Subject: Robot vacuum cleaner for the entry range

We supply small floor-care appliances to a large household brand, which reopens our price every year. For its entry range it wants a round robot vacuum cleaner with the look of a shark, for hard floors and thin rugs. This is a cheap product, and cost decides wherever the needs below are met. Plan on 50,000 a year.

It must run under furniture with an 80 mm gap and pass between chair legs 350 mm apart. It may weigh 2 kg at most, because people carry it with one hand. We want 600 Pa of suction, room for 100 g of dust, and dust fetched from along skirting boards. It should travel at 0.2 m/s or more, cross rug edges 5 mm high, stop at stairs and leave no marks on furniture.

The brand's range runs on 14.4 V batteries. Cleaning may draw 16 W on average, and a charge must last an hour. It charges overnight, within 8 hours, from our existing 24 V, 0.6 A adapter with a 5.5 x 2.1 mm plug. There is no app: the owner starts a small, medium or large room on the robot itself.

Homes are dry but full of hair and grit. The owner empties it and changes the filter without tools, and replaces the battery and other worn parts with an ordinary screwdriver. It has to pass IEC 60335-2-2.

We have our own press shop, machining, plastics and rubber moulding, painting and final assembly. Sheet metal, castings, springs, extrusions, foam, circuit boards, motors and standard hardware come from regular suppliers nearby.

## Design

**What the brief fixes**

The 80 mm gap, the 350 mm between chair legs and the 16 W shape the robot. At a design mass of 1.8 kg it weighs 17.7 N, or 18.6 N with 100 g of dust. The hard cases are a 5 mm rug edge, a stalled wheel, a table leg at full speed and the top of a stair.

**Low, round and turning on the spot**

The body is a disc 300 mm across with both drive wheels on its diameter, so it can turn out of any corner it enters. A D-shaped front would reach corners better, but its corners catch when it turns. A caster 104 mm ahead of the axle completes the three points of support.

A scanning turret would clean in straight lines. It adds about 20 mm to a body that is 71 mm high at its brow, and 91 mm does not go under the furniture. The robot therefore wanders at random and finds its way by touch and infrared.

**Picking up with 16 W**

A driven brush roller lifts more from carpet, but needs another motor and gear train. With every motor at its rated torque the power is nearly spent: 8 W for the fan, 2 x 2.5 W for the wheels, whose 3 W motors run at 10 V instead of 12, and 2 x 1.2 W for the side brushes make 15.4 W. For hard floors I choose a suction slot about 82 mm wide with a rubber scraper behind it.

Two side brushes of 72 mm radius stand at x = 90, y = ±85 mm. They pass the flank by 7 mm and the nose by 10 mm, and sweep inward. Two stages of 56:10 give 31.4 to 1, so 5,000 rpm becomes 159 rpm. The torque is 1.2 mN m x 31.4 x 0.8 = 0.03 N m.

The fan's 60 mm impeller at 12,000 rpm has a tip speed of 38 m/s. Then 600 Pa is 0.35 of ρu² (1.2 x 38² = 1,730 Pa), a fair demand on backward-curved blades. A 40 mm impeller at that speed would give 0.44 of the pressure, about 270 Pa. I expect about 3.8 litres a second, still to be measured.

**A drawer that carries its own fan**

A bin that lifts out at the top needs a lid through the dome, where the fin-shaped keys and the gills belong. The bin is therefore a drawer at the tail, right behind the nozzle. Dust chamber, filter and fan sit in one tray. Between bin and body the only air joint under suction is the foam-sealed inlet, and two sprung contacts feed the fan. The price is that the bin must not be rinsed.

The chamber ahead of the filter is about 40 x 150 x 40 mm, or 0.24 litres gross. A finger-operated lever holds the drawer. Its pivot lies ahead of the hook and below it, so a pull on the bin draws the hook in.

**Pull at the wheels**

Each wheel is 60 mm across on its rim. A 12 V motor drives it through 56:10, 51:15 and 51:15, or 64.7 to 1. At 12 V that would give 85 rpm and 0.27 m/s. Because of the stairs the controller runs the wheel motors at 10 V, which leaves 67 rpm and 0.21 m/s. Torque is 3.3 mN m x 64.7 x 0.73 = 0.156 N m, rated at 0.15, or 5 N at each tyre.

On a 5 mm edge a wheel that carries half the loaded robot needs 9.3 N x 16.6 mm = 0.15 N m. The driver allows 0.35 N m for a moment. At that limit the last mesh carries 350 / 12.75 = 27 N, about 35 MPa at the tooth root (4.5 mm face, module 0.5, form factor 0.35). A full stall, 16 x 10 / 12 = 13 mN m at 10 V, would make this 1.8 times as much and strip nylon teeth, so the current is held to 0.5 A.

Fixed wheels would be cheaper, but hang idle once the nozzle plate, 5.7 mm above the floor, rides up on something. Each gearcase therefore swings about its motor's axis, 49.5 mm ahead of the axle, and drops 18 degrees, or 15 mm. A spring of 7.8 N on a 22 mm lever presses the tyre down with 172 / 49.5 = 3.5 N at the top of this travel, and with about 2.8 N at the bottom, where the spring is shorter. A switch reports the drop.

At rated pull the arm stays on its upper stop if the wheel carries (172 + 5 x 29.5) / 49.5 = 6.45 N. The caster may then take 4.8 N at most. Its 18 mm roller needs twice its load to climb 5 mm, which at 4.8 N uses nearly the whole 10 N of rated pull and asks the tyres for a friction of 9.7 / 12.9 = 0.75.

**Touching furniture, stopping at stairs**

The bumper slides 4 mm on three posts. Two springs return it with 1.9 N at rest and 4.9 N at the end of travel. They absorb 3.4 N x 4 mm = 0.014 J, which stops 1.8 kg from only 0.12 m/s. Three infrared pairs therefore look ahead through the bumper so that the robot slows first, and a soft strip takes the hits they miss.

Three reflex sensors look at the floor, in front and at both sides. The front one leads the caster's contact by 33 mm. At 12 V the 0.27 m/s would hold at rated torque; nearly unloaded, the wheel motors turn up to 16 / (16 - 3.3) = 1.26 times as fast, which would make 0.34 m/s. Stopping from there in that distance takes 0.34² / (2 x 0.033) = 1.8 m/s². The wheels are ramped at 1 m/s² at most, to keep the caster down, and at that rate the stop would take 58 mm, about 25 mm too many. The controller therefore runs the wheel motors at 10 V instead of 12, for 0.28 m/s at most, and brakes at 2 m/s² at an edge, which only loads the caster more: the robot then stops in 0.28² / (2 x 2) = 20 mm and keeps 13 mm for the reaction. Tests at a real stair have to show that the tyres grip well enough for this on a dusty floor.

**Battery and wiring**

Four lithium cells would save about 130 g, but need cell protection and stricter transport. The mass limit doesn't call for them. Twelve NiMH AA cells give 14.4 V x 1.5 Ah = 21.6 Wh. They lie ahead of the axle, against the weight of the bin.

The main board lies flat above the pack, with sixteen sockets along its edges. Two-wire leads use three plug series, so that a switch lead can't go into a motor socket. The leads have slack at the wheel pivots, and no wire crosses into the bumper. The pack has a fuse and a thermal cut-out, and the board a fuse for each supply.

**Making 50,000 a year**

At this volume nearly every shaped piece is injection moulded. Covers and structure are ABS with 2 mm walls, and small mouldings have about 1.6 mm. Gears alternate between acetal and nylon, and the gearcases are nylon, which also serves as a plain bearing. General draft is 1 degree, and tall ribs have 0.6. Edges where mould halves meet lean 3 degrees; ribs inside the covers provide that lean, so the outer seams stay upright.

The motors' 10-tooth pinions are turned and hobbed in brass, because about 1 mm of plastic round a 2 mm shaft would creep loose. Tyres are pressed in natural rubber. The caster's stem and axle are cold headed, contacts stamped, foam, felt and the inlet flap die-cut, and the scraper cut from an extruded profile. Motors, switches, battery, filter paper and screws are bought.

**Assembly and service**

Wheel modules, brush drives, bin and shell are built as units. The chassis takes caster, nozzle and sensors, then the drives from above, then the main board. The bin slides in, and the shell's leads are plugged in while it is held above, as far as their service loops allow. Eight screws from below close it. Battery and side brushes go on last, so they come off first.

**Check against the brief**

- 80 mm gap: met, 71 mm.
- 350 mm between legs: met, 314 mm across the brushes. When the robot turns, the soft bristles reach further and bend.
- 2 kg: not shown yet. The design mass of 1.8 kg has to be backed by a sum of the pieces, and to be confirmed on the scales.
- 600 Pa: to be tested.
- 100 g of dust: to be tested. Fluff may fill the 0.24 litres first: dust lighter than 100 / 240 = 0.42 g/cm³ needs a larger chamber.
- Skirting boards: brush reach is 7 mm at the flank; pick-up to be tested.
- 0.2 m/s: met, 0.27 - 0.34 x 2 / 12 = 0.21 m/s at rated pull with the motors at 10 V.
- 5 mm rug edge: to be tested. The small caster roller is the weak point. Its load has to be worked out from the centre of gravity; if the tyres can't push it over, it must be larger.
- Stairs: to be tested. From full speed the robot stops in 20 of the 33 mm, if the tyres grip on a dusty floor. No sensor looks down at the rear, so the robot may reverse only over floor it has just crossed.
- Furniture: to be tested. Dark legs reflect little and may be hit at full speed, with 0.07 J against the springs' 0.014 J. If the strip marks them, it must be thicker.
- 14.4 V: met.
- 16 W average: to be tested; all motors at rated torque and the electronics draw 15.7 W, which leaves little.
- One hour: met, 21.6 / 15.7 = 1.4 hours with all motors at rated torque and the electronics on.
- Charging in 8 hours: met, 1.5 x 1.4 / 0.35 = 6 hours through the given plug.
- Shark look: met, with fin-shaped keys and gills.
- Three room sizes: met, one key each.
- Emptying and filter without tools: met.
- Battery and worn parts by screwdriver: met for battery, side brushes and scraper, from below. For tyres and caster the shell has to come off first.
- Hair and grit: to be tested. The gearcases have lapped covers and the brush shafts felt rings; the wheel shafts have no seal and need one if grit gets in.
- IEC 60335-2-2: to be tested.
- Cost: not costed. Parts, moulds and assembly have to be priced before release.

I accept one more trade-off: the plastic gears depend on the current limit. Two more points stay open. Carpet pick-up is modest without a roller; if tests on thin rugs show too little, the nozzle needs one. If the robot comes out lighter than 1.8 kg, the wheel arms may leave their stops at rated pull, and need weaker springs.

design.py (build123d, millimetres) builds the pieces and their assembly, and ends with product, the parts list, where each made piece names the folder of its shop programs. Its other words: bodies: what moves as one, the first standing still; joins: how the copies of a body hold; joints: a tree, each at 0 in the pose drawn; stops: copies that meet at the end of a range; couples: gears, screws, belts and cables; followers: pushed along until they touch; rolls: how it runs on the floor; springs: their two ends; cables: drawn only; order: each copy with the way it comes from, and how far; show: about six seconds of the product at work; along: threaded on before the wire is fixed; bends: pressed aside as the other moves; limbs: a latch, tab or flap that bends as part of its piece; yearly: how many are made in a year; spec: the ratings, loads, sizes and flows of such a product; drives: what moves each axis; tools: tool points with their payload. Part 1 of 4:

FILE: design.py
"""Shark-styled robot vacuum. +x is forward, +y is the left flank, the wheels stand on z = 0."""

import functools
import math

from build123d import *


# Mouldings
WALL = 2
THIN = 1.6  # wall of the small mouldings
DRAFT = 1
STEEP = 0.6  # draft of tall ribs, pillars and bores
SHUT = 3  # lean of the edges along which a mould's halves meet
EDGE_RIB = 1.2  # gives the cut edges of the covers that lean, on their inside
ROUND = WALL / 2  # inside corners
SCAR = 0.6  # room left for a gate's scar
BOARD = 1.6
BOSS, PILOT, CLEAR = 6, 2.3, 3.2  # for 2.9 tapping screws
SMALL_BOSS, SMALL_PILOT, SMALL_CLEAR = 4.4, 1.75, 2.5  # for 2.2 tapping screws
WASHER = 0.8
LEAD = 0.3  # chamfer at the mouth of a bore

# Skin
R = 150
BELLY, FLOOR = 8.5, 11  # the two faces of the chassis' floor
SEAM = 23  # where the shell meets the chassis
CROWN, DOME, SHOULDER, FLANK = 68, 2730, 14, 1.5  # height, two radii, and the flank's lean
BROW_X, BROW_Z, BROW_R, BROW_RISE, BROW_FALL = 62, 71, 70, 0.2, 0.125  # the crest over the nose, and its two slopes
NOSE_R = 117
SHELL_END = [(15, 150), (26, 114.5)]  # the shell's edge beside the bumper
CHEEK = [(-4, 143, 62), (24, 119, 65.4), (16, 149, 48)]  # the blended facet behind that edge
BIN_R, BIN_ANGLE, BIN_GAP = 127, 46, 0.8  # the shell's cut-out for the bin
BIN_SEAM = 14.3  # angle of the two seams in the bin's face
WING_ENDS, PANEL_ENDS = (BIN_SEAM + 0.05, BIN_ANGLE - 0.3), (0.05 - BIN_SEAM, BIN_SEAM - 0.05)
GILLS = [  # top, corner, rear edge, tail, front edge
    [(2.5, 79), (-3, 83.5), (-6.3, 95), (-12.5, 110), (-2.3, 95.5)],
    [(18, 71.5), (11, 77.5), (8.5, 90.5), (1, 109), (13, 91)],
    [(44, 50.5), (30.5, 65), (27, 81.5), (16, 106), (35.5, 78)]]
GILL_PLATE = [(-15, 110), (-6, 82), (1, 75.5), (28, 62), (42, 48), (47, 51), (39, 80), (19, 107)]
KEYS = [(-116.5, 0), (-86.5, 27.5), (-86.5, -27.5)]  # middle of each fin's base: M, S, L
KEY_LENGTH, KEY_WIDTH, KEY_PROUD = 26, 27, 1.4
LAMP_X, LAMP = -77, (3, 9)
PLATE_ANGLE, PLATE_R, PLATE_W, PLATE_TOP = 242, 145, 32, 53.2  # the switch plate
JACK_AT, ROCKER_AT = (-6.5, 39), (7, 41)  # across the plate, and height
LATCH, LATCH_TOP = (8, 21), 69  # the button
FOOT_GATE = 1.2  # the covers are gated on so much of their lower edge, from its inside
SHELL_GATE, WING_GATE, PANEL_GATE = (97, 12), (150, 3), (180, 3)  # angle and width

# Under the dome
PILLAR_D, PILLAR_TOP = 9.6, 52
PILLARS = [(x, s * y) for x, y in [(-60, 94), (-12, 135), (13, 62), (103, 30)] for s in (1, -1)]
LIP_Z = 60.5  # lower edge of the lip that the latch hooks behind
KEYPAD_Z, KEYPAD_TOP, KEY_BOARD_Z = 62, 63.2, 58.9
KEY_SWITCHES = [(x + 6, y) for x, y in KEYS]
KEY_SCREWS = [(-92, 21), (-92, -21), (-58, 0)]
KEYPAD_PEGS = [(-47, 24), (-47, -24)]
KEY_ROOTS = [-81, -50, -50]  # x where each key's arm leaves the frame
KEY_BOARD, KEY_LEAD = (-116, -52, 35), (-57, 15)  # rear edge, front edge, half width; middle of the lead's pads
LEAF_X, LEAF_Z, CONTACT_X, CONTACT_Y = -46, 61, -66, 66
STRIP = 0.3  # thickness of the contacts

# Bumper
BUMPER_R, BUMPER_GAP = 121.6, 5
BUMPER_FOOT, STROKE, SPARE, YAW = 15, 4, 3, 0.8  # SPARE: its slots run on past the rest position, so that it goes on over slack springs
LEDGE_Z, LEDGE_R, LEDGE_ANGLE = 56.5, 137, 76  # the shell's shelf that carries it
BUMPER_POSTS = [(128, 0), (53, 117), (53, -117)]
BUMPER_SPRING = (120.5, 141.5, 19.3, 49)  # from x, to x, y, z
BUMP_SWITCH = (129.5, 42, 28)
SWITCH_FINGER = (116.6, 121.3, 38.6, 23)  # holds that switch half pressed until a bump, and still covers its free lever's tip: from x, to x, y, foot
STOP_FINGER = (119, 125, 32.3, 30)  # rests on a post of the chassis
FINGERS, FINGER_W, STOP_TOP = (SWITCH_FINGER, STOP_FINGER), 2.4, 48
WINDOW_Z, WINDOW, WINDOW_BACK = 37, (66, 10), WALL + THIN
BLINDS = [(141, 0), (139.6, 22.2), (139.6, -22.2)]  # fins that part the window between each emitter and its receiver: rear edge, y
STRIP_Z, STRIP_ANGLE = (19, 26), 78  # its rubber strip
FRONT_R, BULKHEAD = 143, 50  # the chassis behind it, and the height of its wall

# Gearing
MODULE, SHIFT, BACKLASH = 0.5, 0.35, 0.08
PINION, WHEEL_1, PINION_2, WHEEL_2 = 10, 56, 15, 51  # teeth
CENTRES = MODULE * (PINION + WHEEL_1) / 2
PIN, SHAFT, KEYED, FLATS = 2, 7.5, 7, 5.4
CASE_R = 16.5
MOTOR_D, MOTOR_HOLES, MOTOR_SHAFT = 24.4, 17, 8
WHEEL_MOTOR_L, BRUSH_MOTOR_L = 30.8, 18.4
PINION_L, KNURL = 4.5, 0.02  # the motors' shafts end in a fine knurl, drawn plain and so much over their size
PIN_SEAT, AXLE_SEAT, JOURNAL = PIN - 0.04, PIN - 0.06, SHAFT + 0.2
GEAR_GATE = 3.8  # from the axis: on a lug beside the hub, clear of the boss that the hub runs on

# Wheel modules; z runs outboard from the gearcase's inner face
WHEEL_D, WHEEL_W, RIM_D = 59, 16, 51  # the tyre as moulded; it is 60 across on its rim
AXLE_Z = WHEEL_D / 2
ARM = 3 * CENTRES
DROP = 18  # degrees
CASE_Y, CASE_DEPTH, WHEEL_OUT = 84.5, 16.8, 19.5
CASE_SCREWS = [(x, s * 13.3) for x in (CENTRES / 2, ARM - 3.5) for s in (1, -1)]
GEAR_1_Z, GEAR_2_Z, OUTPUT_Z, SHAFT_END = 3, 6.6, 10.7, 31
COLLAR = (28.4, 80.9, 19)  # diameter, y of its cradle, screws from its axis
TRUNNION = (7, 107.8, 8.5)
CAP_FOOT = 6
HORN_Z, ANCHOR_X = AXLE_Z + 22, -37.5  # the suspension spring
ANCHOR_TOP, BAY_WALL = HORN_Z - 0.7, 44  # heights of its pillar, and of the walls round the wheels and the bin
ANCHOR_D, HORN_W = 4.8, 3.8  # its hooks bear on the far sides of these
SPRING_Y = CASE_Y + CASE_DEPTH - 1.5
HOOK_L, HOOK_D = 8, 5.4  # inside: long, wide hooks, which go over anchor and horn and keep the coils clear of both
# 0.22 N/mm and 7.8 N with its initial tension: 170 N mm, which leaves the arm on its upper stop at the wheel's rated pull
SUSPENSION_SPRING = dict(wire=0.7, outer=6, active_coils=64, free_length=45.5 + 2 * HOOK_L, fitted_length=ARM - ANCHOR_X + (ANCHOR_D + HORN_W) / 2, ends="hooks", hook_length=HOOK_L, hook_inside=HOOK_D)
DROP_SWITCH = (13.6, 1.2)
DROP_PEG = (2.5, 4)  # ends the drop, beside that switch: x, diameter

# Side brushes
BRUSH_AT, BRUSH_TURN, BRUSH_R = (90, 85), -72, 72  # the bristles pass the flank by 7 and the nose by 10
BRUSH_HOLE, BRUSH_FLOOR, BRUSH_LID = 23, 17, 29
BRUSH_EARS = [(22, 19.6), (22, -19.6), (-20.4, 0)]
BRUSH_GEAR_Z, BRUSH_PIN_Z, BRUSH_SEAT = 19, 15.5, 8.7
HUB_FOOT, HUB_TOP, FELT, BRUSH_COLLAR = 5.7, 13.5, 1, (7.1, 8.3)
TUFT_SLOPE, TUFT_Z = 12, 9.2  # degrees, and the height of its line on the axis; a free tip would lie 6 under the floor
TUFT_ROOT, TUFT_T, BRUSH_ARM = 12, 0.9, 23

# Caster, battery, boards and nozzle
CASTER_X, TRAIL, ROLLER_D, ROLLER_W, CASTER_ROOF, STEM_TOP = 104, 5, 18, 14, 25, 38
BATTERY_X, BATTERY, BAY_ROOF = 53.5, (51, 87, 29), 40.2
DOOR = 2.3
DOOR_EARS, DOOR_Y = (38, 69), 52
DOOR_SCREWS = [(x, s * DOOR_Y) for x in DOOR_EARS for s in (1, -1)]
BATTERY_PLUG_Y, BATTERY_LEAD = -14.5, (65, 27, 36, 0)  # the lead's loop: front, left side, rear, and the y where it leaves the pack
BAY_WINDOW = (29, 72, -34, 34)  # through it two fingers reach the pack's plug under the main board, while the pack lies beside its bay
MAIN_BOARD, MAIN_Z = (24, 88, 47), 49
MAIN_SCREWS = [(x, y) for x in (30, 77) for y in (41, -41)]
CLIFF_R, CLIFF_ANGLES, CLIFF_Z, CLIFF_BOARD = 132.5, (0, 67, -67), 16.5, (12, 36)
CLIFF_HOLE, CLIFF_EYE, CLIFF_LEAD = 14, -4.5, 7  # along the board
CLIFF_WELL = (7.2, 11.6)  # for a TCRT5000, 5.8 x 10.2 x 7, whose face is 9.5 above the floor
EYE_BOARD, EYE_Z, EYE_LEAD = (116, 135, 28), 33, (119, -10)
EYE_SCREWS = [(120, 24), (120, -24)]
EYE_X, EYE_PITCH, EYE_AIM, EYE_APART, HOOD = 129, 20, 12, 10, (4.6, 4.4, 1)  # the three infrared pairs; a hood's width and height inside, and its wall
NOZZLE, NOZZLE_TOP, NOZZLE_SEAT, NOZZLE_BOSS = (2, 13, 43), 45, 8.3, 8.4  # its shaft is 82 x 6.4 inside: 7 m/s at 3.8 litres a second
NOZZLE_SCREWS = [(7.5, 47.5), (7.5, -47.5)]
INLET = (28, 39, 37)  # from z, to z, half width
INLET_SEAT = (23.3, 44.2, 41.8)

# Plugs on the main board, the battery's on its underside: pitch, poles, x, y, turn
# Two-wire leads end in a series by their pin-out, so that none fits where it does harm: switches ZH, brushes and fan PH, the wheels' bridges XH.
ZH, PH, XH = 1.5, 2, 2.5
SERIES = {ZH: "ZH", PH: "PH", XH: "XH"}
HOUSING = {ZH: (1.5, 3.5, 4.5, 5.6), PH: (1.9, 4.5, 6, 8), XH: (2.4, 5.75, 7, 9.8)}  # JST: length beyond the poles, depth, height, height when mated
REAR_ROW, SIDE_ROW, FRONT_ROW = 28.5, 43, 84
SOCKETS = {
    "battery": (XH, 3, REAR_ROW, BATTERY_PLUG_Y, 270), "power": (XH, 4, REAR_ROW, -28, 90), "fan": (PH, 2, REAR_ROW, -1, 90), "keys": (PH, 5, REAR_ROW, KEY_LEAD[1], 90),
    "front cliff": (PH, 3, FRONT_ROW, CLIFF_LEAD, 270), "obstacle": (PH, 5, FRONT_ROW, EYE_LEAD[1], 90),
    **{f"{hand} {name}": (pitch, poles, x, s * y, turn) for hand, s in (("left", 1), ("right", -1)) for name, pitch, poles, x, y, turn in [
        ("drop", ZH, 2, 39.5, SIDE_ROW, 0), ("wheel", XH, 2, ARM, SIDE_ROW, 0), ("cliff", PH, 3, 59, SIDE_ROW, 0), ("brush", PH, 2, 68.5, SIDE_ROW, 0), ("bump", ZH, 2, FRONT_ROW, 38, 90)]},
}
LOOM_X, LOOM_Y, LOOM_Z = -33.2, -82.5, 52  # the fork that holds the switch's wires
FAN_LEAD_X, FAN_LEAD_Z, FAN_FORK = 0, 62, 30
SERVICE_LOOP = (79, 56, 64.4)  # of the shell's leads, over the main board: front, lower and upper run

# Bin and fan
BIN_Y, BIN_FOOT, BIN_TOP, BIN_BACK = 77, 11.3, 53, 145
BIN_FLOOR = BIN_FOOT + WALL
BIN_GATE, BIN_GROOVE = -66, 10  # x of the scar under the tray, and the width of the chassis' groove that it runs in
FILTER_X, FILTER = -55, (104, BIN_TOP - BIN_FLOOR, 11)  # the face that it seals on, and its frame
PARTITION_X = FILTER_X - 3
INLET_FOAM, FILTER_FOAM, LID_FOAM = 4, 3, 2  # the gaskets, each squeezed by about a third
INLET_GAP, FILTER_GAP, LID_Z, LID_TOP = 2.65, 2, BIN_TOP + 1.4, BIN_TOP + 2.9
BIN_PILLARS = [(x, s * y) for s in (1, -1) for x, y in [(-124.3, 63.3), (-103, 89)]]
PANEL_SCREWS = [(-133.5, 24), (-133.5, -24)]
ROOF_SCREWS = [(-70, 52), (-70, -52)]
PAD_SCREWS = [(CONTACT_X - 12, CONTACT_Y), (CONTACT_X - 12, -CONTACT_Y)]
ROOF_TOP = BIN_TOP + WALL
PAD_Z = ROOF_TOP + 0.7
LATCH_PIVOT, LATCH_PIN, LATCH_SWING = (-104, ROOF_TOP + 1.2), 2.2, 6  # x and z, diameter, degrees
LATCH_ARM, LATCH_W, LATCH_STOP, LATCH_SPRING_X = 31.7, 15, 61.5, -135.2  # from the pivot to the button; the tongue's width; height of its upper stop
LATCH_HOOK = [(-21, 0), (-21, 3.8), (-20, 3.8), (-14.5, 2.4), (-13, 0.9), (-13, 0)]  # from the pivot; it catches 1.7 deep
KEEPER = (10.6, 13.6, 58.4)  # the panel's two arms over the pivot: from y, to y, top
OVERTRAVEL = BIN_GAP  # the inlet gasket pushes the bin back against its latch; it goes in until the panel meets the shell, right beside the hook
LID_HINGE, KNUCKLE, HINGE_PIN = (-60.5, 54, ROOF_TOP + 2.3), (4.2, 6), 14  # x, y and z; diameter and width; length
LID_OPEN = 171  # it then lies on the wings
CATCH_Y, CATCH_W, CATCH_Z, BARB, CATCH_BEND = 56, 14, 41, (6, 1), 4.6  # the lid's two catches; the barbs' width and height; degrees that free them
GRIP = (-123, 19)  # the finger recess under the bin's tail: front edge, half width
EXHAUST, TUNNEL_TOP, VANES = (21, 57), 21, 2  # the tunnel that leads the air out rearward: from y, to y
FAN_X, FAN_TURN, IMPELLER_D, EYE_D, BLADES = -99, 152, 60, 26, 9
FAN_MOTOR, BUSH_D = (28, 16), 4
SCROLL_Z, SCROLL_TOP, IMPELLER_Z = 32.5, 46.3, 36.3
SCROLL_EARS = [(-20, -34), (-15, 40), (46, -20)]
BUSH_L = SCROLL_Z + MOTOR_SHAFT - IMPELLER_Z
OUTLET = (23, 39.5, -51, -27)
BUMPER_RETURN = dict(wire=0.45, outer=5, active_coils=10, free_length=23.5, fitted_length=BUMPER_SPRING[1] - BUMPER_SPRING[0], ends="closed")
LATCH_SPRING = dict(wire=0.45, outer=4.2, active_coils=8, free_length=17, fitted_length=LATCH_TOP - 1.3 - ROOF_TOP, ends="closed")  # 3.6 N at the button

# Long-travel detector switch, 13 x 6: its lever's tip switches after 1.2 +-0.5 of its 4.6 of travel
SWITCH_L, SWITCH_H, SWITCH_T, SWITCH_PITCH = 12.8, 6.5, 5.8, 6.5
SWITCH_HINGE, SWITCH_REACH, SWITCH_LEVER, SWITCH_LIFT, SWITCH_SWING = (-5.4, 5.6), 10.8, 0.8, 28, 26
BUMP_PRESS, DROP_PRESS = 13, 17  # degrees: 2.2 of that travel with the bumper at rest, 2.9 with a wheel dropped
SWITCH_TAGS = (-5.08, 0, 5.08)

SIDES, HANDS = (1, -1), ("left", "right")
CUT = Mode.SUBTRACT


def tan(angle):
    return math.tan(math.radians(angle))


def polar(r, angle):
    return r * math.cos(math.radians(angle)), r * math.sin(math.radians(angle))


def flat(points, r=0):
    """A polygon in XY, with rounded corners."""
    face = Face(Wire.make_polygon(points))
    return face.fillet_2d(r, face.vertices()) if r else face


def coved(points, r, *corners):
    """A polygon with the corners of these numbers rounded."""
    face = flat(points)
    return face.fillet_2d(r, [face.vertices().sort_by_distance(points[k])[0] for k in corners])


def rect(x0, x1, y0, y1, r=0):
    return flat([(x0, y0), (x1, y0), (x1, y1), (x0, y1)], r)


def pad(x, y, length, width, r=0):
    return rect(x - length / 2, x + length / 2, y - width / 2, y + width / 2, r)


def disc(x, y, d):
    return Pos(x, y) * Face(Wire.make_circle(d / 2))


def curve(*points):
    """A closed outline; a point in a list is the middle of an arc."""
    edges, points = [], [*points, points[0]]
    for a, b, c in zip(points, points[1:], [*points[2:], None]):
        if not isinstance(a, list):
            edges.append(Edge.make_three_point_arc(a, b[0], c) if isinstance(b, list) else Edge.make_line(a, b))
    return Face(Wire(edges))


def grown(face, more):
    """A smooth outline of arcs and lines, moved outward."""
    points = []
    for edge in face.outer_wire().order_edges():
        start, middle = (tuple(edge @ u + (edge % u).cross(face.normal_at()) * more)[:2] for u in (0, 0.5))
        points += [start, [middle]] if edge.geom_type == GeomType.CIRCLE else [start]
    return curve(*points)


def slot(x0, x1, y, d):
    r = d / 2
    return curve((x0, y - r), (x1, y - r), [(x1 + r, y)], (x1, y + r), (x0, y + r), [(x0 - r, y)])


def joined(first, *others):
    return first.fuse(*others).clean().faces()[0]


def prism(face, z0, z1, draft=DRAFT):
    """The outline at z0, narrowing by its draft toward z1."""
    solid = Solid.extrude(Pos(0, 0, z0) * face, (0, 0, z1 - z0))
    if not draft:
        return solid
    walls = [f for f in solid.faces() if abs(f.normal_at().Z) < 0.5]
    return solid.draft(walls, Plane((0, 0, z0), z_dir=(0, 0, z1 - z0)), draft)


def block(face, z0, z1):
    return prism(face, z0, z1, 0)


def post(x, y, d, z0, z1, draft=0):
    """A round post or bore, d across at z0; a negative draft widens it toward z1."""
    plane, high = Plane((x, y, z0), (1, 0, 0), (0, 0, z1 - z0)), abs(z1 - z0)
    return Solid.make_cone(d / 2, d / 2 - high * tan(draft), high, plane) if draft else Solid.make_cylinder(d / 2, high, plane)


def bore(x, y, d, z0, z1, lead=LEAD, draft=0):
    """A hole, d across at z1, with a lead-in at its mouth, z0."""
    mouth = d + 2 * (abs(z1 - z0) * tan(draft) + lead)
    return post(x, y, d, z1, z0, -draft) + post(x, y, mouth, z0, z0 + math.copysign(lead + 0.1, z1 - z0), 45)


def pilot(x, y, d, z0, z1):
    """A cored hole for a tapping screw, d across at its mouth, z0."""
    return bore(x, y, d - 2 * abs(z1 - z0) * tan(STEEP), z0, z1, draft=STEEP)


def rod(start, way, d, length):
    return Solid.make_cylinder(d / 2, length, Plane(start, z_dir=way))


def across(face, y0, y1):
    """An outline in x and z, drawn out along y."""
    return Solid.extrude(Pos(0, y0) * (Plane.XZ * face), (0, y1 - y0, 0))


def turned(face, half=180, middle=0):
    """An outline in r and z, turned about z to each side of the angle middle."""
    return Solid.revolve(Rot(0, 0, middle - half + 45 * (half == 180)) * (Plane.XZ * face), 2 * half, Axis.Z)


def rib(a, b, thick, z0, z1, draft=STEEP):
    way = Vector(b) - Vector(a)
    return Pos(*a) * Rot(0, 0, math.degrees(math.atan2(way.Y, way.X))) * prism(rect(0, way.length, -thick / 2, thick / 2), z0, z1, draft)


def run(points, thick):
    """The plan of a wall along these points, round at its bends and ends."""
    line = Wire.make_polygon(points, close=False)
    return Face(line.fillet_2d(ROUND + thick / 2, line.vertices()[1:-1]).offset_2d(thick / 2))


def level(shape, z):
    return [e for e in shape.edges() if all(abs((e @ u).Z - z) < 1e-4 for u in (0, 0.5, 1))]


def rounded(shape, z, r=ROUND):
    """With its edges at the height z rounded."""
    return shape.fillet(r, level(shape, z))


def pocket(shape, mouth):
    """With all its edges rounded but those of its mouth, which lies at that height."""
    return shape.fillet(ROUND, [e for e in shape.edges() if e not in level(shape, mouth)])


def footed(shape, z, r=ROUND, side=1):
    """With a cove round its root, where it stands on a floor at the height z, or hangs from it (side -1)."""
    floor = block(pad(0, 0, 4 * R, 4 * R), z, z - 3 * side)
    whole = floor + shape
    return whole.fillet(r, [e for e in level(whole, z) if e.length < 4 * R - 1]) - floor


def cove(r, z, side, start, end):
    """Between two angles, at the foot of a round wall that stands on a floor at the height z: inside it (side -1) or outside."""
    profile = coved([(r + side * a, z + b) for a, b in ((-0.5, -0.5), (-0.5, 1.5), (-0.04, 1.5), (-0.02, -0.02), (1.5, -0.02), (1.5, -0.5))], ROUND, 3)
    return turned(profile, (end - start) / 2, (start + end) / 2)


def both(*shapes):
    """These, and their twins on the other flank."""
    return [*shapes, *(s.mirror(Plane.XZ) for s in shapes)]


def at(place, x=0, y=0, z=0):
    return tuple(round(v, 3) for v in (place * Pos(x, y, z)).position)


def way(place, x=0, y=0, z=1):
    return [round(a - b, 4) for a, b in zip((place * Pos(x, y, z)).position, place.position)]


# Frames of the units
ARMS = [Pos(0, s * CASE_Y, AXLE_Z) * Rot(-90 * s, 0, 0) for s in SIDES]
BRUSHES = [Pos(BRUSH_AT[0], s * BRUSH_AT[1]) * Rot(0, 0, s * BRUSH_TURN) for s in SIDES]
CLIFFS = [Rot(0, 0, a) * Pos(CLIFF_R, 0) * Rot(0, 0, 180 * (a < 0)) for a in CLIFF_ANGLES]
FAN = Pos(FAN_X, 0) * Rot(0, 0, FAN_TURN)
PLATE = Rot(0, 0, PLATE_ANGLE) * Pos(PLATE_R, 0) * Rot(0, 0, 90) * Rot(90, 0, 0)
EYE = Pos(R, 0, WINDOW_Z) * Rot(0, 0, 90) * Rot(90, 0, 0)
EYES = [Pos(EYE_X, k * EYE_PITCH) * Rot(0, 0, k * EYE_AIM) for k in (-1, 0, 1)]
EYE_PLACES = [eye * Pos(0, s * EYE_APART / 2) for eye in EYES for s in SIDES]
LATCH_PLACE = Pos(LATCH_PIVOT[0], 0, LATCH_PIVOT[1]) * Rot(0, LATCH_SWING, 0)
PIVOT = Pos(ARM, 0, AXLE_Z)
DROPPED = PIVOT * Rot(0, -DROP, 0) * PIVOT.inverse()
DROP_SWITCHES = [Pos(DROP_SWITCH[0], s * (CASE_Y - SWITCH_T / 2), AXLE_Z + DROP_SWITCH[1]) * Rot(0, DROP, 0) * Rot(90, 0, 0) * Rot(0, 0, 180) * Pos(0, 0, -SWITCH_T / 2) for s in SIDES]
BUMP_SWITCHES = [Pos(BUMP_SWITCH[0], s * BUMP_SWITCH[1], BUMP_SWITCH[2] + SWITCH_T / 2) * Rot(90 + 90 * s, 0, 0) * Rot(0, 0, 90) * Pos(0, 0, -SWITCH_T / 2) for s in SIDES]


# The skin, and the covers that are cut from it

def skin_line(inset, foot):
    """The flank, the shoulder and the dome, in r and z."""
    z = SEAM
    for _ in range(6):
        r = R - (z - SEAM) * tan(FLANK) - SHOULDER / math.cos(math.radians(FLANK))
        z = CROWN - DOME + math.sqrt((DOME - SHOULDER) ** 2 - r * r)
    top = math.degrees(math.acos(r / (DOME - SHOULDER)))
    low, middle, high = (tuple(Vector(r, z) + Vector(polar(SHOULDER - inset, a)))[:2] for a in (FLANK, 45, top))
    half = tuple(Vector(0, CROWN - DOME) + Vector(polar(DOME - inset, (top + 90) / 2)))[:2]
    return (low[0] + (low[1] - foot) * tan(FLANK), foot), low, [middle], high, [half], (0, CROWN - inset)


def ceiling(r):
    """A point in r and z, just within the dome's inner face."""
    return r, CROWN - DOME + math.sqrt((DOME - WALL + 0.02) ** 2 - r * r)


@functools.cache
def skin(inset=0, foot=0):
    return turned(curve((0, foot), *skin_line(inset, foot)))


@functools.cache
def dome(inset, foot):
    """The skin with the brow over the nose and the two cheeks."""
    top, reach = BROW_Z - inset, 45
    fall = turned(flat([(0, 55), (BROW_X + reach, 55), (BROW_X + reach, top - reach * BROW_FALL), (BROW_X - 9, top + 9 * BROW_FALL), (0, top + 9 * BROW_FALL)]), middle=90)
    rise = turned(flat([(0, 54), (BROW_R + reach, 54), (BROW_R + reach, top - reach * BROW_RISE), (BROW_R - 9, top + 9 * BROW_RISE), (0, top + 9 * BROW_RISE)]), middle=180)
    a, b, c = map(Vector, CHEEK)
    facet = Plane(a, b - a, (b - a).cross(c - a)).offset(-inset)
    shaved = skin(inset - 0.12, 0).split(facet, Keep.BOTTOM)
    shaved = shaved.fillet(SHOULDER - inset, shaved.faces().filter_by(facet)[0].edges())
    cheek = block(rect(-30, 45, 95, 160), 30, 80) - post(0, 0, 2 * (NOSE_R - inset + 0.3), 0, 90) - shaved
    return skin(inset, foot).fuse(fall & (Pos(BROW_X + BROW_R, 0) * rise)).cut(*both(cheek))


def bumper_zone(gap, inner, z0, z1, draft):
    """The room ahead of the shell's edge, outside the radius inner."""
    (x0, y0), (x1, y1) = SHELL_END
    edge = [(x0 + gap + (x1 - x0) * (y - y0) / (y1 - y0), y) for y in (165, 100)]
    zone = flat([*edge, *[(x, -y) for x, y in edge[::-1]], (170, -165), (170, 165)])
    return prism(zone, z0, z1, draft) - post(0, 0, 2 * inner, CROWN + 9, 0)


def rear_sector(angle, reach=220):
    return flat([(-20, 0), polar(100, 180 - angle), polar(reach, 180 - angle), polar(reach, 180 + angle), polar(100, 180 + angle)])


def gill(points, less=0):
    top, corner, rear, tail, front = points
    face = curve(top, corner, [rear], tail, [front])
    return grown(face.fillet_2d(0.6, face.vertices()), -less)


def fin(x, y, more=0):
    """A key's outline: a shark's fin that points forward."""
    half = KEY_WIDTH / 2
    face = curve((x + 1, y - half), [(x + 13, y - 4.7)], (x + KEY_LENGTH + 1, y), [(x + 13, y + 4.7)], (x + 1, y + half), [(x, y)])
    return grown(face.fillet_2d(0.6, face.vertices()), more)


def leaning(foot):
    """Inside the flank, leaning more than it does: the inner face of the covers' edge ribs."""
    return post(0, 0, 2 * (skin_line(WALL, foot - 2)[0][0] - 0.1), foot - 2, CROWN + 5, SHUT)


def plate_half(z):
    """The switch plate narrows upward, as its notch must"""
    return PLATE_W / 2 + ((SEAM + PLATE_TOP) / 2 - z) * tan(SHUT)


def plate_notch():
    half = plate_half(SEAM - 1) + 0.3
    return Rot(0, 0, PLATE_ANGLE) * prism(rect(PLATE_R - 5, R + 5, -half, half), SEAM - 1, PLATE_TOP + 0.15, SHUT)


def spring_windows():
    """Openings in the ledge over the pegs of the bumper's springs."""
    x, _, y, z = BUMPER_SPRING
    top = LEDGE_Z + WALL + 0.5
    return both(prism(rect(x - 3, x + 7, y - 2.8, y + 2.8), top, z, SHUT) & prism(rect(x - 0.1, x + 9, y - 5, y + 5), top, z, STEEP))


@functools.cache
def shell_room():
    """The inside of the shell, which leaves a rib along each upright edge."""
    edges = [bumper_zone(-0.4 - EDGE_RIB, NOSE_R + 9, CROWN, SEAM - 2, STEEP), prism(rear_sector(BIN_ANGLE + 0.2 + math.degrees(EDGE_RIB / R)), CROWN, SEAM - 2, STEEP)]
    return dome(WALL, SEAM - 1).cut(*(zone - leaning(SEAM) for zone in edges))


def make_shell():
    x, _, y, z = BUMPER_SPRING
    ledge_top = LEDGE_Z + WALL
    with BuildPart() as shell:
        add(dome(0, SEAM))
        add(shell_room(), mode=CUT)
        add([bumper_zone(-0.4, NOSE_R, CROWN, SEAM - 1, STEEP), plate_notch()], mode=CUT)
        add(prism(rear_sector(BIN_ANGLE + 0.2), CROWN, SEAM - 1, STEEP) - post(0, 0, 2 * BIN_R, 0, CROWN + 1), mode=CUT)
        # the ledge under the bumper and the lip over the bin
        ledge = [(NOSE_R - WALL + 0.1, LEDGE_Z), (LEDGE_R, LEDGE_Z), (LEDGE_R, ledge_top), (NOSE_R + 0.1, ledge_top), (NOSE_R, 63.8), (NOSE_R - 0.5, 64.5), (NOSE_R - 4, 64.5), ceiling(NOSE_R - 4), ceiling(NOSE_R - WALL)]
        lip = [(BIN_R - WALL, LIP_Z), (BIN_R - 0.4, LIP_Z), (BIN_R - 0.3, 64), (BIN_R - 4, 64), ceiling(BIN_R - 4), ceiling(BIN_R - WALL - 0.1)]
        add([turned(coved(ledge, ROUND / 2, 3, -1), LEDGE_ANGLE), turned(coved(lip, ROUND / 2, -1), BIN_ANGLE - 1, 180)])  # small coves, which don't sink the gloss face
        add([block(pad(px + (SPARE - STROKE) / 2, py, BOSS + STROKE + SPARE + 0.1, BOSS + (2.5 if py else 0.4), 1.8), LEDGE_Z - 1, ledge_top + 1) for px, py in BUMPER_POSTS], mode=CUT)
        add(both(*(block(rect(f0 - STROKE - 0.3, f1 + SPARE + 0.3, fy - FINGER_W / 2 - 0.5, fy + FINGER_W / 2 + 0.5, 0.8), LEDGE_Z - 1, ledge_top + 1) for f0, f1, fy, _ in FINGERS)), mode=CUT)
        add(both(prism(rect(x - 2.4, x + 0.1, y - 5, y + 5), LEDGE_Z + 0.5, z - 4, STEEP)))
        add(spring_windows(), mode=CUT)
        add(both(rod((x - 1, y, z), (1, 0, 0), 3.8, 6.5)))
        # bosses, pegs and the ribs that guide the bin, clear of its lid
        hanging = [post(*p, BOSS, PILLAR_TOP, CROWN, -STEEP) for p in PILLARS]
        hanging += [*(post(*p, SMALL_BOSS, KEY_BOARD_Z + BOARD, CROWN, -DRAFT) for p in KEY_SCREWS), prism(pad(*KEY_SCREWS[2], 1.2, 11), CROWN, KEYPAD_TOP)]
        hanging += both(*(post(FAN_LEAD_X + s * 1.7, FAN_FORK, 2, FAN_LEAD_Z - 1.5, CROWN, -DRAFT) for s in SIDES))
        hanging += [post(*p, d, z0, CROWN, -DRAFT) for p in KEYPAD_PEGS for d, z0 in ((2, KEYPAD_Z - 0.6), (3.6, KEYPAD_TOP))]
        hanging += both(post(LEAF_X, CONTACT_Y, SMALL_BOSS + 0.6, LEAF_Z, CROWN, -DRAFT), post(LEAF_X + 5, CONTACT_Y, 1.8, LEAF_Z - 1.2, CROWN, -DRAFT))
        hanging += both(prism(rect(-62, -6, 41.3, 42.7), CROWN, LID_TOP + 0.4, STEEP) & across(flat([(-62, 61), (-53, LID_TOP + 0.4), (0, LID_TOP + 0.4), (0, CROWN), (-62, CROWN)]), 35, 50))
        add([s & dome(1, SEAM) for s in hanging])
        pilots = [pilot(*p, PILOT, PILLAR_TOP, CROWN) for p in PILLARS]
        pilots += [pilot(*p, SMALL_PILOT, KEY_BOARD_Z + BOARD, CROWN) for p in KEY_SCREWS] + both(pilot(LEAF_X, CONTACT_Y, SMALL_PILOT, LEAF_Z, CROWN))
        add([s & skin(1.05) for s in pilots], mode=CUT)
        # gills, keys and lamp
        openings = [*both(*map(gill, GILLS)), *(fin(*k, 0.3) for k in KEYS), pad(LAMP_X, 0, *LAMP, 0.6)]
        add([block(face, 62, CROWN + 1) for face in openings], mode=CUT)
    return shell.part


def make_gill_insert_left():
    with BuildPart() as insert:
        add(block(flat(GILL_PLATE, 2), 55, CROWN) & skin(WALL + 0.03))
        add([block(gill(g, 0.1), 60, CROWN) & skin(0.9) for g in GILLS])
        add(skin(WALL + 1.1), mode=CUT)
    return insert.part


def make_gill_insert_right():
    with BuildPart() as insert:
        add(make_gill_insert_left())
        mirror(about=Plane.XZ, mode=Mode.REPLACE)
    return insert.part


def make_keypad():
    with BuildPart() as keypad:
        with BuildSketch(Plane.XY.offset(KEYPAD_Z)):  # frame, flexing arms and the keys' flanges
            add([rect(KEY_ROOTS[1], KEY_ROOTS[1] + 6, -31, 31, 1), rect(KEY_ROOTS[0], KEY_ROOTS[1] + 1, -7.5, 7.5, 1)])
            add([rect(x + 20, root + 1, y - 2, y + 2) for (x, y), root in zip(KEYS, KEY_ROOTS)])
            add([flat([(x - 1.2, y - 14.6), (x + KEY_LENGTH + 2.5, y), (x - 1.2, y + 14.6)], 1.5) for x, y in KEYS])
        extrude(amount=KEYPAD_TOP - KEYPAD_Z)
        add([prism(fin(*k), KEYPAD_TOP, CROWN + 2) & skin(-KEY_PROUD) for k in KEYS])
        hollow = flat([(1.4, -11.3), (12, -3.8), (19, -0.9), (19, 0.9), (12, 3.8), (1.4, 11.3)], 0.6)
        add([prism(Pos(k) * hollow, KEYPAD_Z, CROWN + 2) & skin(1.3 - KEY_PROUD) for k in KEYS], mode=CUT)
        add([post(*p, 2.2, KEY_BOARD_Z + BOARD + 4.35, CROWN + 2) & skin(-0.8) for p in KEY_SWITCHES])
        add(post(*KEY_SCREWS[2], 7.4, KEYPAD_Z, KEY_BOARD_Z + BOARD, DRAFT))
        add([bore(*KEY_SCREWS[2], SMALL_BOSS + 0.4, KEYPAD_TOP, KEY_BOARD_Z), *(post(*p, 2.2, KEYPAD_Z, KEYPAD_TOP) for p in KEYPAD_PEGS)], mode=CUT)
        add(block(pad(LAMP_X, 0, 2.6, 8, 0.5), KEYPAD_Z, KEYPAD_TOP), mode=CUT)
    return keypad.part


def make_lamp_window():
    with BuildPart() as window:
        add(block(pad(LAMP_X, 0, LAMP[0] + 2.6, LAMP[1] + 2.6, 1), KEYPAD_TOP, 64.7))
        add(block(pad(LAMP_X, 0, LAMP[0] - 0.2, LAMP[1] - 0.2, 0.5), 64.7, CROWN) & skin())
    return window.part


def window_opening(more, z0=-10, z1=10):
    return block(pad(0, 0, WINDOW[0] + 2 * more, WINDOW[1] + 2 * more, 3 + more), z0, z1)


def mullions(more, foot=-10):
    return [block(rect(y - 1.2 - more, y + 1.2 + more, foot, 10), -12, 16) for _, y in BLINDS]


def finger(x0, x1, y, foot):
    """It hangs from the bumper's top; the ramp at its foot pushes the bumper back as the shell goes on."""
    lead_in = across(flat([(x0, foot), (x1 - 3.8, foot), (x1, foot + 6.5), (x1, CROWN), (x0, CROWN)]), 0, R)
    return prism(rect(x0, x1, y - FINGER_W / 2, y + FINGER_W / 2), CROWN, foot, STEEP) & lead_in


def bumper_room():
    return skin(WALL, BUMPER_FOOT - 1) & (leaning(BUMPER_FOOT) + bumper_zone(BUMPER_GAP - 0.4 + EDGE_RIB, NOSE_R, 0, CROWN, STEEP))


def make_bumper():
    _, x, y, z = BUMPER_SPRING
    with BuildPart() as bumper:
        add(skin(0, BUMPER_FOOT))
        add(bumper_room(), mode=CUT)
        add(bumper_zone(BUMPER_GAP - 0.4, BUMPER_R, 0, CROWN, STEEP), mode=Mode.INTERSECT)
        # sliding posts, fingers, blinds, spring seats, and ribs that land on the chassis under a foot
        inside = [post(*p, BOSS, LEDGE_Z - 0.2, CROWN, -STEEP) for p in BUMPER_POSTS]
        inside += [prism(pad(*p, 1.5, 13), CROWN, LEDGE_Z + WALL + 0.05, STEEP) for p in BUMPER_POSTS]
        inside += both(*(finger(*f) for f in FINGERS), *(prism(rect(f1 - 1, R, fy - 0.7, fy + 0.7), CROWN, LEDGE_Z + WALL + 0.6, STEEP) for _, f1, fy, _ in FINGERS))
        inside += [prism(rect(bx, R, by - 0.9, by + 0.9), CROWN, WINDOW_Z - WINDOW[1] / 2, STEEP) for bx, by in BLINDS]
        inside += both(*(Rot(0, 0, a) * prism(rect(FRONT_R - 1.7, R, -0.8, 0.8), CROWN, BULKHEAD + 0.35, STEEP) for a in (27, 58)))
        inside += both(prism(rect(x - 0.2, x + WALL, y - 4, y + 4), CROWN, z - 3.6, STEEP), prism(rect(x - 1, R, y - 4.6, y - 2.8), CROWN, z - 3.6, STEEP))
        add([s & skin(1) for s in inside])
        add([pilot(*p, PILOT, LEDGE_Z - 0.2, 63.2) for p in BUMPER_POSTS], mode=CUT)
        add([EYE * pane for pane in window_opening(0, -7.5).cut(*mullions(0)).solids()], mode=CUT)
    return bumper.part


def make_bumper_window():
    """Four sunk panes on one flange, dark to the eye and clear to infrared"""
    back = EYE.inverse()
    with BuildPart() as window:
        add(window_opening(-0.1) & (back * skin(THIN)))
        add(block(pad(0, -1, WINDOW[0] + 4, WINDOW[1] + 6, 5), -10, 10) & (back * skin(WALL + 0.03)))
        add([back * skin(WINDOW_BACK), *mullions(0.1, -WINDOW[1] / 2 - 0.1)], mode=CUT)
    return window.part


def strip_sector():
    """The strip's ends lean."""
    return prism(flat([polar(R - 9, -STRIP_ANGLE), polar(R + 9, -STRIP_ANGLE), (R + 9, -R), (R + 9, R), polar(R + 9, STRIP_ANGLE), polar(R - 9, STRIP_ANGLE)]), *STRIP_Z, SHUT)


def make_bumper_strip():
    """Soft, and glued on the bumper"""
    low, high = (skin_line(0, z)[0] for z in STRIP_Z)
    with BuildPart() as strip:
        add(turned(flat([low, (low[0] + 1.6, low[1]), (high[0] + 1.5, high[1] - 0.8), (high[0] + 0.8, high[1]), high]), 90))
        add(strip_sector(), mode=Mode.INTERSECT)
    return strip.part


def make_switch_plate():
    half = PLATE_W / 2
    outline = lambda less, z0, z1, r=0: flat([(s * (plate_half(z) - less), z) for s, z in ((-1, z0), (1, z0), (1, z1), (-1, z1))], r)
    with BuildPart() as plate:
        add(prism(outline(0, SEAM, PLATE_TOP), 0, 6))
        add(prism(outline(2, SEAM + 2.2, PLATE_TOP - 1.8, 1), 6, 0), mode=CUT)
        add(PLATE.inverse() * skin(), mode=Mode.INTERSECT)
        add(block(rect(-half - 3, half + 3, 14, PLATE_TOP), -WALL, 0))
        add([post(*JACK_AT, 8.1, -WALL, 0), block(pad(*ROCKER_AT, 8.5, 13.7), -WALL, 0)], mode=CUT)  # M8 socket; 13.5 x 8.5 rocker cut-out
    return plate.part


def bin_wedge(start, end):
    return prism(flat([polar(100, 180 - start), polar(200, 180 - start), polar(200, 180 - end), polar(100, 180 - end)]), SEAM, CROWN, STEEP)


def band_room(start, end):
    """The inside of a band, which leaves a rib along each end."""
    thick = math.degrees(EDGE_RIB / R)
    return skin(WALL, SEAM - 1) & (leaning(SEAM) + bin_wedge(start + thick, end - thick))


def bin_band(start, end, inner=BIN_R + BIN_GAP):
    """The bin's outer skin between two angles from the tail."""
    return ((skin(0, SEAM) - band_room(start, end)) & bin_wedge(start, end)) - post(0, 0, 2 * inner, 0, CROWN + 1)


def bin_lip(start, end):
    profile = flat([(BIN_R + 1.2, ROOF_TOP), (BIN_R + 2.5, ROOF_TOP), (BIN_R + 2.7, 64), (BIN_R + 1, 64)])
    return turned(profile, 25, 180 - (start + end) / 2) & prism(flat([polar(r, 180 - a) for r, a in ((110, start), (150, start), (150, end), (110, end))]), 65, ROOF_TOP - 1)


def make_bin_wing_left():
    with BuildPart() as wing:
        add(bin_band(*WING_ENDS))
        # lip and bosses
        add([bin_lip(BIN_SEAM + 1, BIN_ANGLE - 1.2), *(post(*p, BOSS, ROOF_TOP, CROWN, -DRAFT) & skin(1) for p in BIN_PILLARS[:2])])
        add([pilot(*p, PILOT, ROOF_TOP, 62.3) for p in BIN_PILLARS[:2]], mode=CUT)
    return wing.part


def make_bin_wing_right():
    with BuildPart() as wing:
        add(make_bin_wing_left())
        mirror(about=Plane.XZ, mode=Mode.REPLACE)
    return wing.part


def keeper_outline():
    return rect(-BIN_R - 1.5, LATCH_PIVOT[0] + 3.4, *KEEPER[:2])


def lip_room():
    """Over the panel's arms, for the shell's lip."""
    return post(0, 0, 2 * (BIN_R + BIN_GAP + 0.1), CROWN - 2, KEEPER[2], SHUT)


def make_latch_panel():
    (px, pz), (y0, y1, top) = LATCH_PIVOT, KEEPER
    with BuildPart() as panel:
        add(bin_band(*PANEL_ENDS, BIN_R))
        # lips, bosses, the latch's stops and the arms that keep its pivot down
        inside = [post(*p, BOSS, ROOF_TOP, CROWN, -DRAFT) for p in PANEL_SCREWS] + both(block(pad(LATCH_SPRING_X, LATCH[1] / 2 + 1.6, 3, 1.6), LATCH_STOP, CROWN))
        inside += both(prism(rect(-BIN_R - 2, 1 - BIN_R, y0 - 0.1, y1 + 0.1), CROWN, ROOF_TOP, STEEP))
        add([*both(bin_lip(5.5, BIN_SEAM - 1), prism(keeper_outline(), top, ROOF_TOP)), *(s & skin(1) for s in inside)])
        add([lip_room(), block(pad(px, 0, LATCH_PIN + 0.6, 2 * y1 + 2), ROOF_TOP, pz + LATCH_PIN / 2 + 0.1)], mode=CUT)
        add([pilot(*p, PILOT, ROOF_TOP, 63.2) for p in PANEL_SCREWS], mode=CUT)
        add(block(pad(LATCH_SPRING_X - 0.1, 0, LATCH[0] + 1.4, LATCH[1] + 0.5, 1.7), 60, CROWN), mode=CUT)
    return panel.part


def make_latch():
    """A lever with its origin on the pivot, lying as when pressed. The pivot is ahead of the hook and below it, so that a pull on the bin draws the hook in."""
    foot, half = -LATCH_PIN / 2, LATCH_W / 2
    below = lambda z: LATCH_PLACE.inverse() * block(rect(-R, 0, -R, R), 0, z)
    with BuildPart() as latch:
        add(prism(pad(-LATCH_ARM, 0, LATCH[0] + 0.1, LATCH[1] + 0.1, 1.6), 0, 12, STEEP) & below(LATCH_TOP))
        fillet(latch.faces().sort_by(Axis.Z)[-1].edges(), 0.8)
        # foot, lugs, tongue, pivot and hook
        add([block(pad(-LATCH_ARM, 0, LATCH[0] + 0.1, LATCH[1] + 0.1, 1.6), foot - 0.1, 0), block(pad(-LATCH_ARM, 0, 3, LATCH[1] + 5), foot, 3) & below(LATCH_STOP)])
        add([block(rect(-LATCH_ARM, 0, -half, half), foot, 0.9), rod((0, -KEEPER[1], 0), (0, 1, 0), LATCH_PIN, 2 * KEEPER[1]), across(flat(LATCH_HOOK), -half, half)])
        add([prism(pad(-LATCH_ARM, 0, LATCH[0] - 2.2, LATCH[1] - 2.4, 0.6), foot - 0.1, 12, STEEP) & below(LATCH_TOP - 1.3), prism(rect(-19.4, -16, 1.6 - half, half - 1.6), foot, 1.3)], mode=CUT)
        add(post(-LATCH_ARM - 0.3, 0, 2.4, 8.9, 6, DRAFT))
    return latch.part


# Chassis; only its rim shows

@functools.cache
def tub(inset, top=SEAM):
    """The chassis' outside: round at the rear, set back and ramped under the bumper."""
    z, end = BELLY + (FLOOR - BELLY) * inset / WALL, SHELL_END[0][0] - inset
    rear = flat([(0, z), (R - inset - (SEAM - z) * tan(3), z), (R - inset + (top - SEAM) * tan(3), top), (0, top)])
    rear = rear.fillet_2d(4 - inset, rear.vertices().group_by(Axis.Y)[0].sort_by(Axis.X)[-1:])
    ramp = [(0, z), (FRONT_R - 9 - inset / 3, z), (FRONT_R - 0.3 - inset, BUMPER_FOOT + 0.5 + inset / 2), (FRONT_R - inset + (top - SEAM) / 25, top), (0, top)]
    front = coved(ramp, 2 * ROUND, 2) if inset else flat(ramp)
    return (turned(rear) & prism(rect(-160, end, -160, 160), top + 1, 0)).fuse(turned(front)).clean()


def pillar(x, y, foot, top):
    return post(x, y, PILLAR_D, top, foot, -STEEP)


def pillar_bore(x, y, foot, top):
    """The driver's way up to the screw in a pillar's head."""
    return post(x, y, 6.4, top - WALL, foot, -STEEP)


def bin_notch():
    return prism(rear_sector(BIN_ANGLE + 0.1), SEAM + 1, FLOOR, SHUT)


def gate_groove():
    """In the bay's floor; the scar of the tray's gate runs in it as the bin is drawn."""
    return prism(slot(GRIP[0], BIN_GATE + OVERTRAVEL, 0, BIN_GROOVE), FLOOR, FLOOR - SCAR, 45)


def gate_rebate(angle, wide):
    """Inside a rim, under the gate of the cover that stands on it."""
    return Rot(0, 0, angle) * block(rect(R - WALL - 1, R - WALL + FOOT_GATE + 0.05, -wide / 2 - 1, wide / 2 + 1), SEAM - SCAR, SEAM)


def door_outline(less=0):
    half = BATTERY[0] / 2 + 3.4 - less, BATTERY[1] / 2 + 3.4 - less
    return joined(pad(BATTERY_X, 0, 2 * half[0], 2 * half[1], 3), *(Rot(0, 0, 90) * slot(-DOOR_Y, DOOR_Y, -x, 9 - 2 * less) for x in DOOR_EARS))


def battery_bay(more):
    return pad(BATTERY_X, 0, BATTERY[0] + 1.1 + 2 * more, BATTERY[1] + 1.1 + 2 * more, 1.5 + more)


def lever_tip(press):
    """The x and y of a switch lever's outer corner, when it is pressed by so many degrees."""
    return at(Pos(*SWITCH_HINGE) * Rot(0, 0, SWITCH_LIFT - press), SWITCH_REACH, SWITCH_LEVER / 2)[:2]


def cradle(d, y, reach):
    """A half bearing for a gearcase, between the two bosses of its cap."""
    wall = prism(rect(ARM - reach, ARM + reach, y - 1.25, y + 1.25), FLOOR - 1, AXLE_Z, STEEP)
    bosses = [post(ARM + s * reach, y, BOSS, AXLE_Z, FLOOR - 1, -STEEP) for s in SIDES]
    return footed(wall.fuse(*bosses), FLOOR) - rod((ARM, y - 5, AXLE_Z), (0, 1, 0), d + 0.3, 10)


def well_end():
    """The x of the floor's edge, 0.8 clear of a dropped gearcase."""
    return ARM + (CASE_R + 0.8 - (AXLE_Z - FLOOR) * math.cos(math.radians(DROP))) / math.sin(math.radians(DROP))


def bay_walls(root):
    """In plan, on the left: the wall along the bin, the wall round the wheel, and the spring's anchor with its rib."""
    front, guide, wing, outboard = NOZZLE[0] + 1.2, BIN_Y + 1.9, 179.1 - BIN_ANGLE, CASE_Y + WHEEL_OUT + WHEEL_W + 3.2
    plan = joined(run([(front, 54.2), (front, guide), (-97.6, guide), polar(BIN_R - 2, wing), polar(R - 7, wing)], 2.3), run([(LOOM_X, guide), (LOOM_X, outboard), (29, outboard)], 2.2),
                  disc(ANCHOR_X, SPRING_Y, PILLAR_D + 2 * (ANCHOR_TOP - root) * tan(STEEP)), slot(ANCHOR_X - 12, ANCHOR_X, SPRING_Y, 2))
    edges = plan.outer_wire().order_edges()
    return plan.fillet_2d(ROUND, [plan.vertices().sort_by_distance(a @ 1)[0] for a, b in zip(edges, [*edges[1:], edges[0]]) if (a % 1).get_angle(b % 0) > 1])


FLOOR_RIBS = [((-60, 79), (-60, 140)), ((-60, 94), (-88, 94)), ((-12, 123), (-12, 149)), ((13, 62), (4, 62)), ((13, 62), (27.5, 40)), ((103, 30), (103, 17.5)), ((103, 30), (80.5, 30))]

def make_chassis():
    root, inside = FLOOR - 1, tub(1).fuse(post(0, 0, 2 * R, SEAM - 0.5, CROWN))
    sx, sy, sz = BUMP_SWITCH
    wheel_in, wheel_out = CASE_Y + WHEEL_OUT, CASE_Y + WHEEL_OUT + WHEEL_W
    tip = at(DROPPED * DROP_SWITCHES[0], *lever_tip(DROP_PRESS), SWITCH_T / 2)
    rest = STOP_FINGER[1] - (CROWN - FLOOR + 1) * tan(STEEP)
    peg = at(DROPPED * ARMS[0], DROP_PEG[0], 0, -3)
    ears = [at(b, *p)[:2] for b in BRUSHES for p in BRUSH_EARS]
    caps = [(ARM + k * reach, s * y) for _, y, reach in (COLLAR, TRUNNION) for k in SIDES for s in SIDES]
    with BuildPart() as chassis:
        add(tub(0))
        add([tub(WALL, SEAM + 0.5), bin_notch()], mode=CUT)
        # everything below is: battery bay, caster socket and pillars
        bay = rounded(prism(battery_bay(WALL + 0.2), root, BAY_ROOF + WALL, STEEP), BAY_ROOF + WALL)
        socket = rounded(post(CASTER_X, 0, 37.4, root, CASTER_ROOF + WALL, DRAFT), CASTER_ROOF + WALL, ROUND + WALL)
        add([footed(bay, FLOOR + DOOR), footed(block(door_outline(-1.6), root, FLOOR + DOOR), FLOOR), footed(socket, FLOOR)])
        add([footed(pillar(*p, root, PILLAR_TOP), FLOOR) for p in PILLARS])
        # the walls of the bin's bay and the wheel wells, the springs' anchors, and the bin's runners
        walls = footed(prism(bay_walls(root), root, BAY_WALL, STEEP), FLOOR) - prism(rect(-0.5, 9, 0, R), 33, 50, -STEEP)
        add(both(walls, pillar(ANCHOR_X, SPRING_Y, BAY_WALL, ANCHOR_TOP), across(flat([(-126, root), (-4, root), (-4, BIN_FOOT), (-120, BIN_FOOT)]), 70, 71.6)))
        # cradles and stops
        back = LOOM_X + 1.1
        add(both(cradle(*COLLAR), cradle(*TRUNNION), prism(pad(ARM + 20.5, SPRING_Y - 0.5, 3, 7), root, AXLE_Z - 2, STEEP), prism(pad(tip[0] + 0.5, tip[1], 5, 3.8), root, tip[2]),
                 prism(pad(*peg[:2], 3, 3.8), root, peg[2] - DROP_PEG[1] / 2)))
        add([prism(pad(LOOM_X, LOOM_Y + s * 1.85, 1.4, 2.2), BAY_WALL - 0.5, LOOM_Z + 5, STEEP) for s in SIDES])
        # the wall, the buffer and the rest posts behind the bumper, and ribs on the floor
        buffer = R - WALL - STROKE - 0.05
        add(turned(flat([(FRONT_R - 1, 17), (buffer - 0.1, 17), (buffer, SEAM), (FRONT_R - 1, SEAM)]), 8))
        add([turned(flat([(FRONT_R - 1.85, SEAM), (FRONT_R, SEAM), (FRONT_R - 0.3, BULKHEAD), (FRONT_R - 1.55, BULKHEAD)]), 34, s * 51) & prism(flat([polar(r, s * a) for r, a in ((100, 22), (190, 22), (190, 83), (100, 83))]), SEAM, BULKHEAD) for s in SIDES])
        add(both(prism(rect(rest, rest + 7, STOP_FINGER[2] - 1.2, STOP_FINGER[2] + 1.2), root, STOP_TOP, STEEP)))
        add([r & inside for r in both(*(rib(a, b, 1.4, root, 17) for a, b in FLOOR_RIBS))])
        # bosses for brush drives, boards, switches and door
        bosses = [post(*p, BOSS, BRUSH_LID - WALL, root, -STEEP) for p in ears] + [post(*p, BOSS, MAIN_Z, BAY_ROOF + 1, -DRAFT) for p in MAIN_SCREWS]
        bosses += [post(*p, SMALL_BOSS + 0.4, EYE_Z, root, -STEEP) for p in EYE_SCREWS] + [post(CASTER_X, 0, 7.4, STEM_TOP, CASTER_ROOF + 1, -DRAFT)]
        bosses += [post(*p, d, z, root, -DRAFT) for p in DOOR_SCREWS for d, z in ((11.2, 14.3), (SMALL_BOSS + 0.2, 18.4))]
        bosses += both(*(post(sx, sy + s * SWITCH_PITCH / 2, 3.8, sz, root, -STEEP) for s in SIDES), prism(pad(sx, sy, 1.8, SWITCH_PITCH), root, sz, STEEP), post(sx, sy + SWITCH_PITCH / 2, 1.9, sz, sz + 3))
        for place in CLIFFS:
            bosses += [place * prism(pad(0, CLIFF_EYE, CLIFF_WELL[0] + 3.2, CLIFF_WELL[1] + 3.8, 1.5), root, CLIFF_Z), place * post(0, -CLIFF_HOLE, 2.3, CLIFF_Z, CLIFF_Z + 2.2)]
            bosses += [place * post(0, s * CLIFF_HOLE, SMALL_BOSS, CLIFF_Z, root, -DRAFT) for s in SIDES]
        add([b & inside for b in bosses])
        # grooves for the switch plate, and ribs that centre the shell
        turn, half = Rot(0, 0, PLATE_ANGLE), PLATE_W / 2 + 3
        grooves = both(prism(rect(PLATE_R - 4, PLATE_R + 3, half - 2, half + 2), root, SEAM - 0.5, STEEP), prism(rect(PLATE_R - 9, PLATE_R - WALL - 0.05, half - 2.3, half - 0.3), root, 46, STEEP))
        add([(turn * g) & inside for g in grooves])
        add(turn * prism(rect(PLATE_R - WALL - 0.15, PLATE_R + 0.2, -half - 0.2, half + 0.2), SEAM, 14, STEEP), mode=CUT)
        add([Rot(0, 0, s * a) * prism(rect(R - 8, R - WALL - 0.25, -0.8, 0.8), root, SEAM + 3, STEEP).fuse(prism(rect(R - 5, R - 1, -0.7, 0.7), root, SEAM - 0.5, STEEP)) & inside for a in (89, 105, 128) for s in SIDES])
        # pockets from below
        add([block(door_outline(), BELLY, BELLY + DOOR), rounded(prism(battery_bay(0.1), BELLY, BAY_ROOF, STEEP), BAY_ROOF), rounded(post(CASTER_X, 0, 33.4, BELLY, CASTER_ROOF, DRAFT), CASTER_ROOF)], mode=CUT)
        add([*(pillar_bore(*p, BELLY, PILLAR_TOP) for p in PILLARS), *both(pillar_bore(ANCHOR_X, SPRING_Y, BELLY, HORN_Z - 5)), *(post(*p, 8, BELLY, 12.7) for p in DOOR_SCREWS)], mode=CUT)
        add(both(post(ANCHOR_X, SPRING_Y, ANCHOR_D, HORN_Z - 1, HORN_Z + 0.7)))
        # openings
        well = flat([(-15.5, CASE_Y - 1), (well_end(), CASE_Y - 1), (well_end(), wheel_in - 0.6), (35.5, wheel_in - 0.6), (35.5, wheel_out + 1.6), (back + 0.4, wheel_out + 1.6), (back + 0.4, wheel_in - 1.6), (-15.5, wheel_in - 1.6)])
        add([*both(block(well, BELLY, FLOOR + ROUND), post(*BRUSH_AT, BRUSH_HOLE, BELLY, FLOOR + 2)), block(rect(-R - 9, GRIP[0] + 3, -GRIP[1], GRIP[1], 4), BELLY, FLOOR), block(rect(NOZZLE[0] + 2, NOZZLE[1] - 2, 2 - NOZZLE[2], NOZZLE[2] - 2, 1), BELLY, FLOOR)], mode=CUT)
        add([*(c * prism(pad(0, CLIFF_EYE, *CLIFF_WELL, 0.5), BELLY, CLIFF_Z) for c in CLIFFS), block(rect(*BAY_WINDOW, 4), BAY_ROOF, BAY_ROOF + WALL), bore(CASTER_X, 0, 4.15, CASTER_ROOF, STEM_TOP)], mode=CUT)
        door_gate = block(pad(door_outline().bounding_box().max.X, 0, 2 * SCAR, 6), BELLY, BELLY + DOOR)
        add([gate_groove(), gate_rebate(*SHELL_GATE), door_gate], mode=CUT)  # room for the scars of the tray, the shell and the door
        holes = [post(*p, CLEAR, BELLY, PILLAR_TOP) for p in PILLARS] + [post(*p, NOZZLE_BOSS + 0.3, BELLY, FLOOR) for p in NOZZLE_SCREWS]
        for points, d, top, deep in ((caps, PILOT, AXLE_Z, 8.5), (ears, PILOT, BRUSH_LID - WALL, 7), (EYE_SCREWS, SMALL_PILOT, EYE_Z, 6)):
            holes += [hole for p in points for hole in (pilot(*p, d, top, top - deep), post(*p, d + 0.9, top - deep - 1.3, BELLY, -STEEP))]
        holes += [pilot(*p, PILOT, MAIN_Z, BAY_ROOF + 1.5) for p in MAIN_SCREWS]
        holes += [pilot(*p, SMALL_PILOT, 12.7, 19) for p in DOOR_SCREWS] + [c * pilot(0, CLIFF_HOLE, SMALL_PILOT, CLIFF_Z, CLIFF_Z - 6) for c in CLIFFS]
        holes += both(pilot(ANCHOR_X, SPRING_Y, SMALL_PILOT, HORN_Z + 0.7, HORN_Z - 13), post(sx, sy - SWITCH_PITCH / 2, 1.35, sz - 6, sz))
        add(holes, mode=CUT)
    return chassis.part


def make_battery_door():
    with BuildPart() as door:
        add(block(door_outline(0.25), BELLY, BELLY + DOOR))
        add([post(*p, 7.5, BELLY + 1, 12.7) for p in DOOR_SCREWS])
        add([post(*p, d, BELLY, z) for p in DOOR_SCREWS for d, z in ((4.9, 11.3), (SMALL_CLEAR, 13))], mode=CUT)
    return door.part


def nozzle_body(inset, foot):
    x0, x1, half = NOZZLE
    top, r = NOZZLE_TOP - inset, 8 - inset
    side = flat([(x0 - 1, foot), (x1 - inset, foot), (x1 - inset - (top - foot) * tan(STEEP), top), (x0 - 1, top)])
    side = side.fillet_2d(r, side.vertices().group_by(Axis.Y)[-1].sort_by(Axis.X)[-1:])
    return across(side, -half - 1, half + 1) & prism(rect(x0 + inset + 0.65, x1 + 5, inset - half, half - inset), foot, top + 1, STEEP)


def inlet_opening(x0, x1):
    return Solid.extrude(Plane.YZ.offset(x0) * rect(-INLET[2], INLET[2], INLET[0], INLET[1], 2), (x1 - x0, 0, 0))
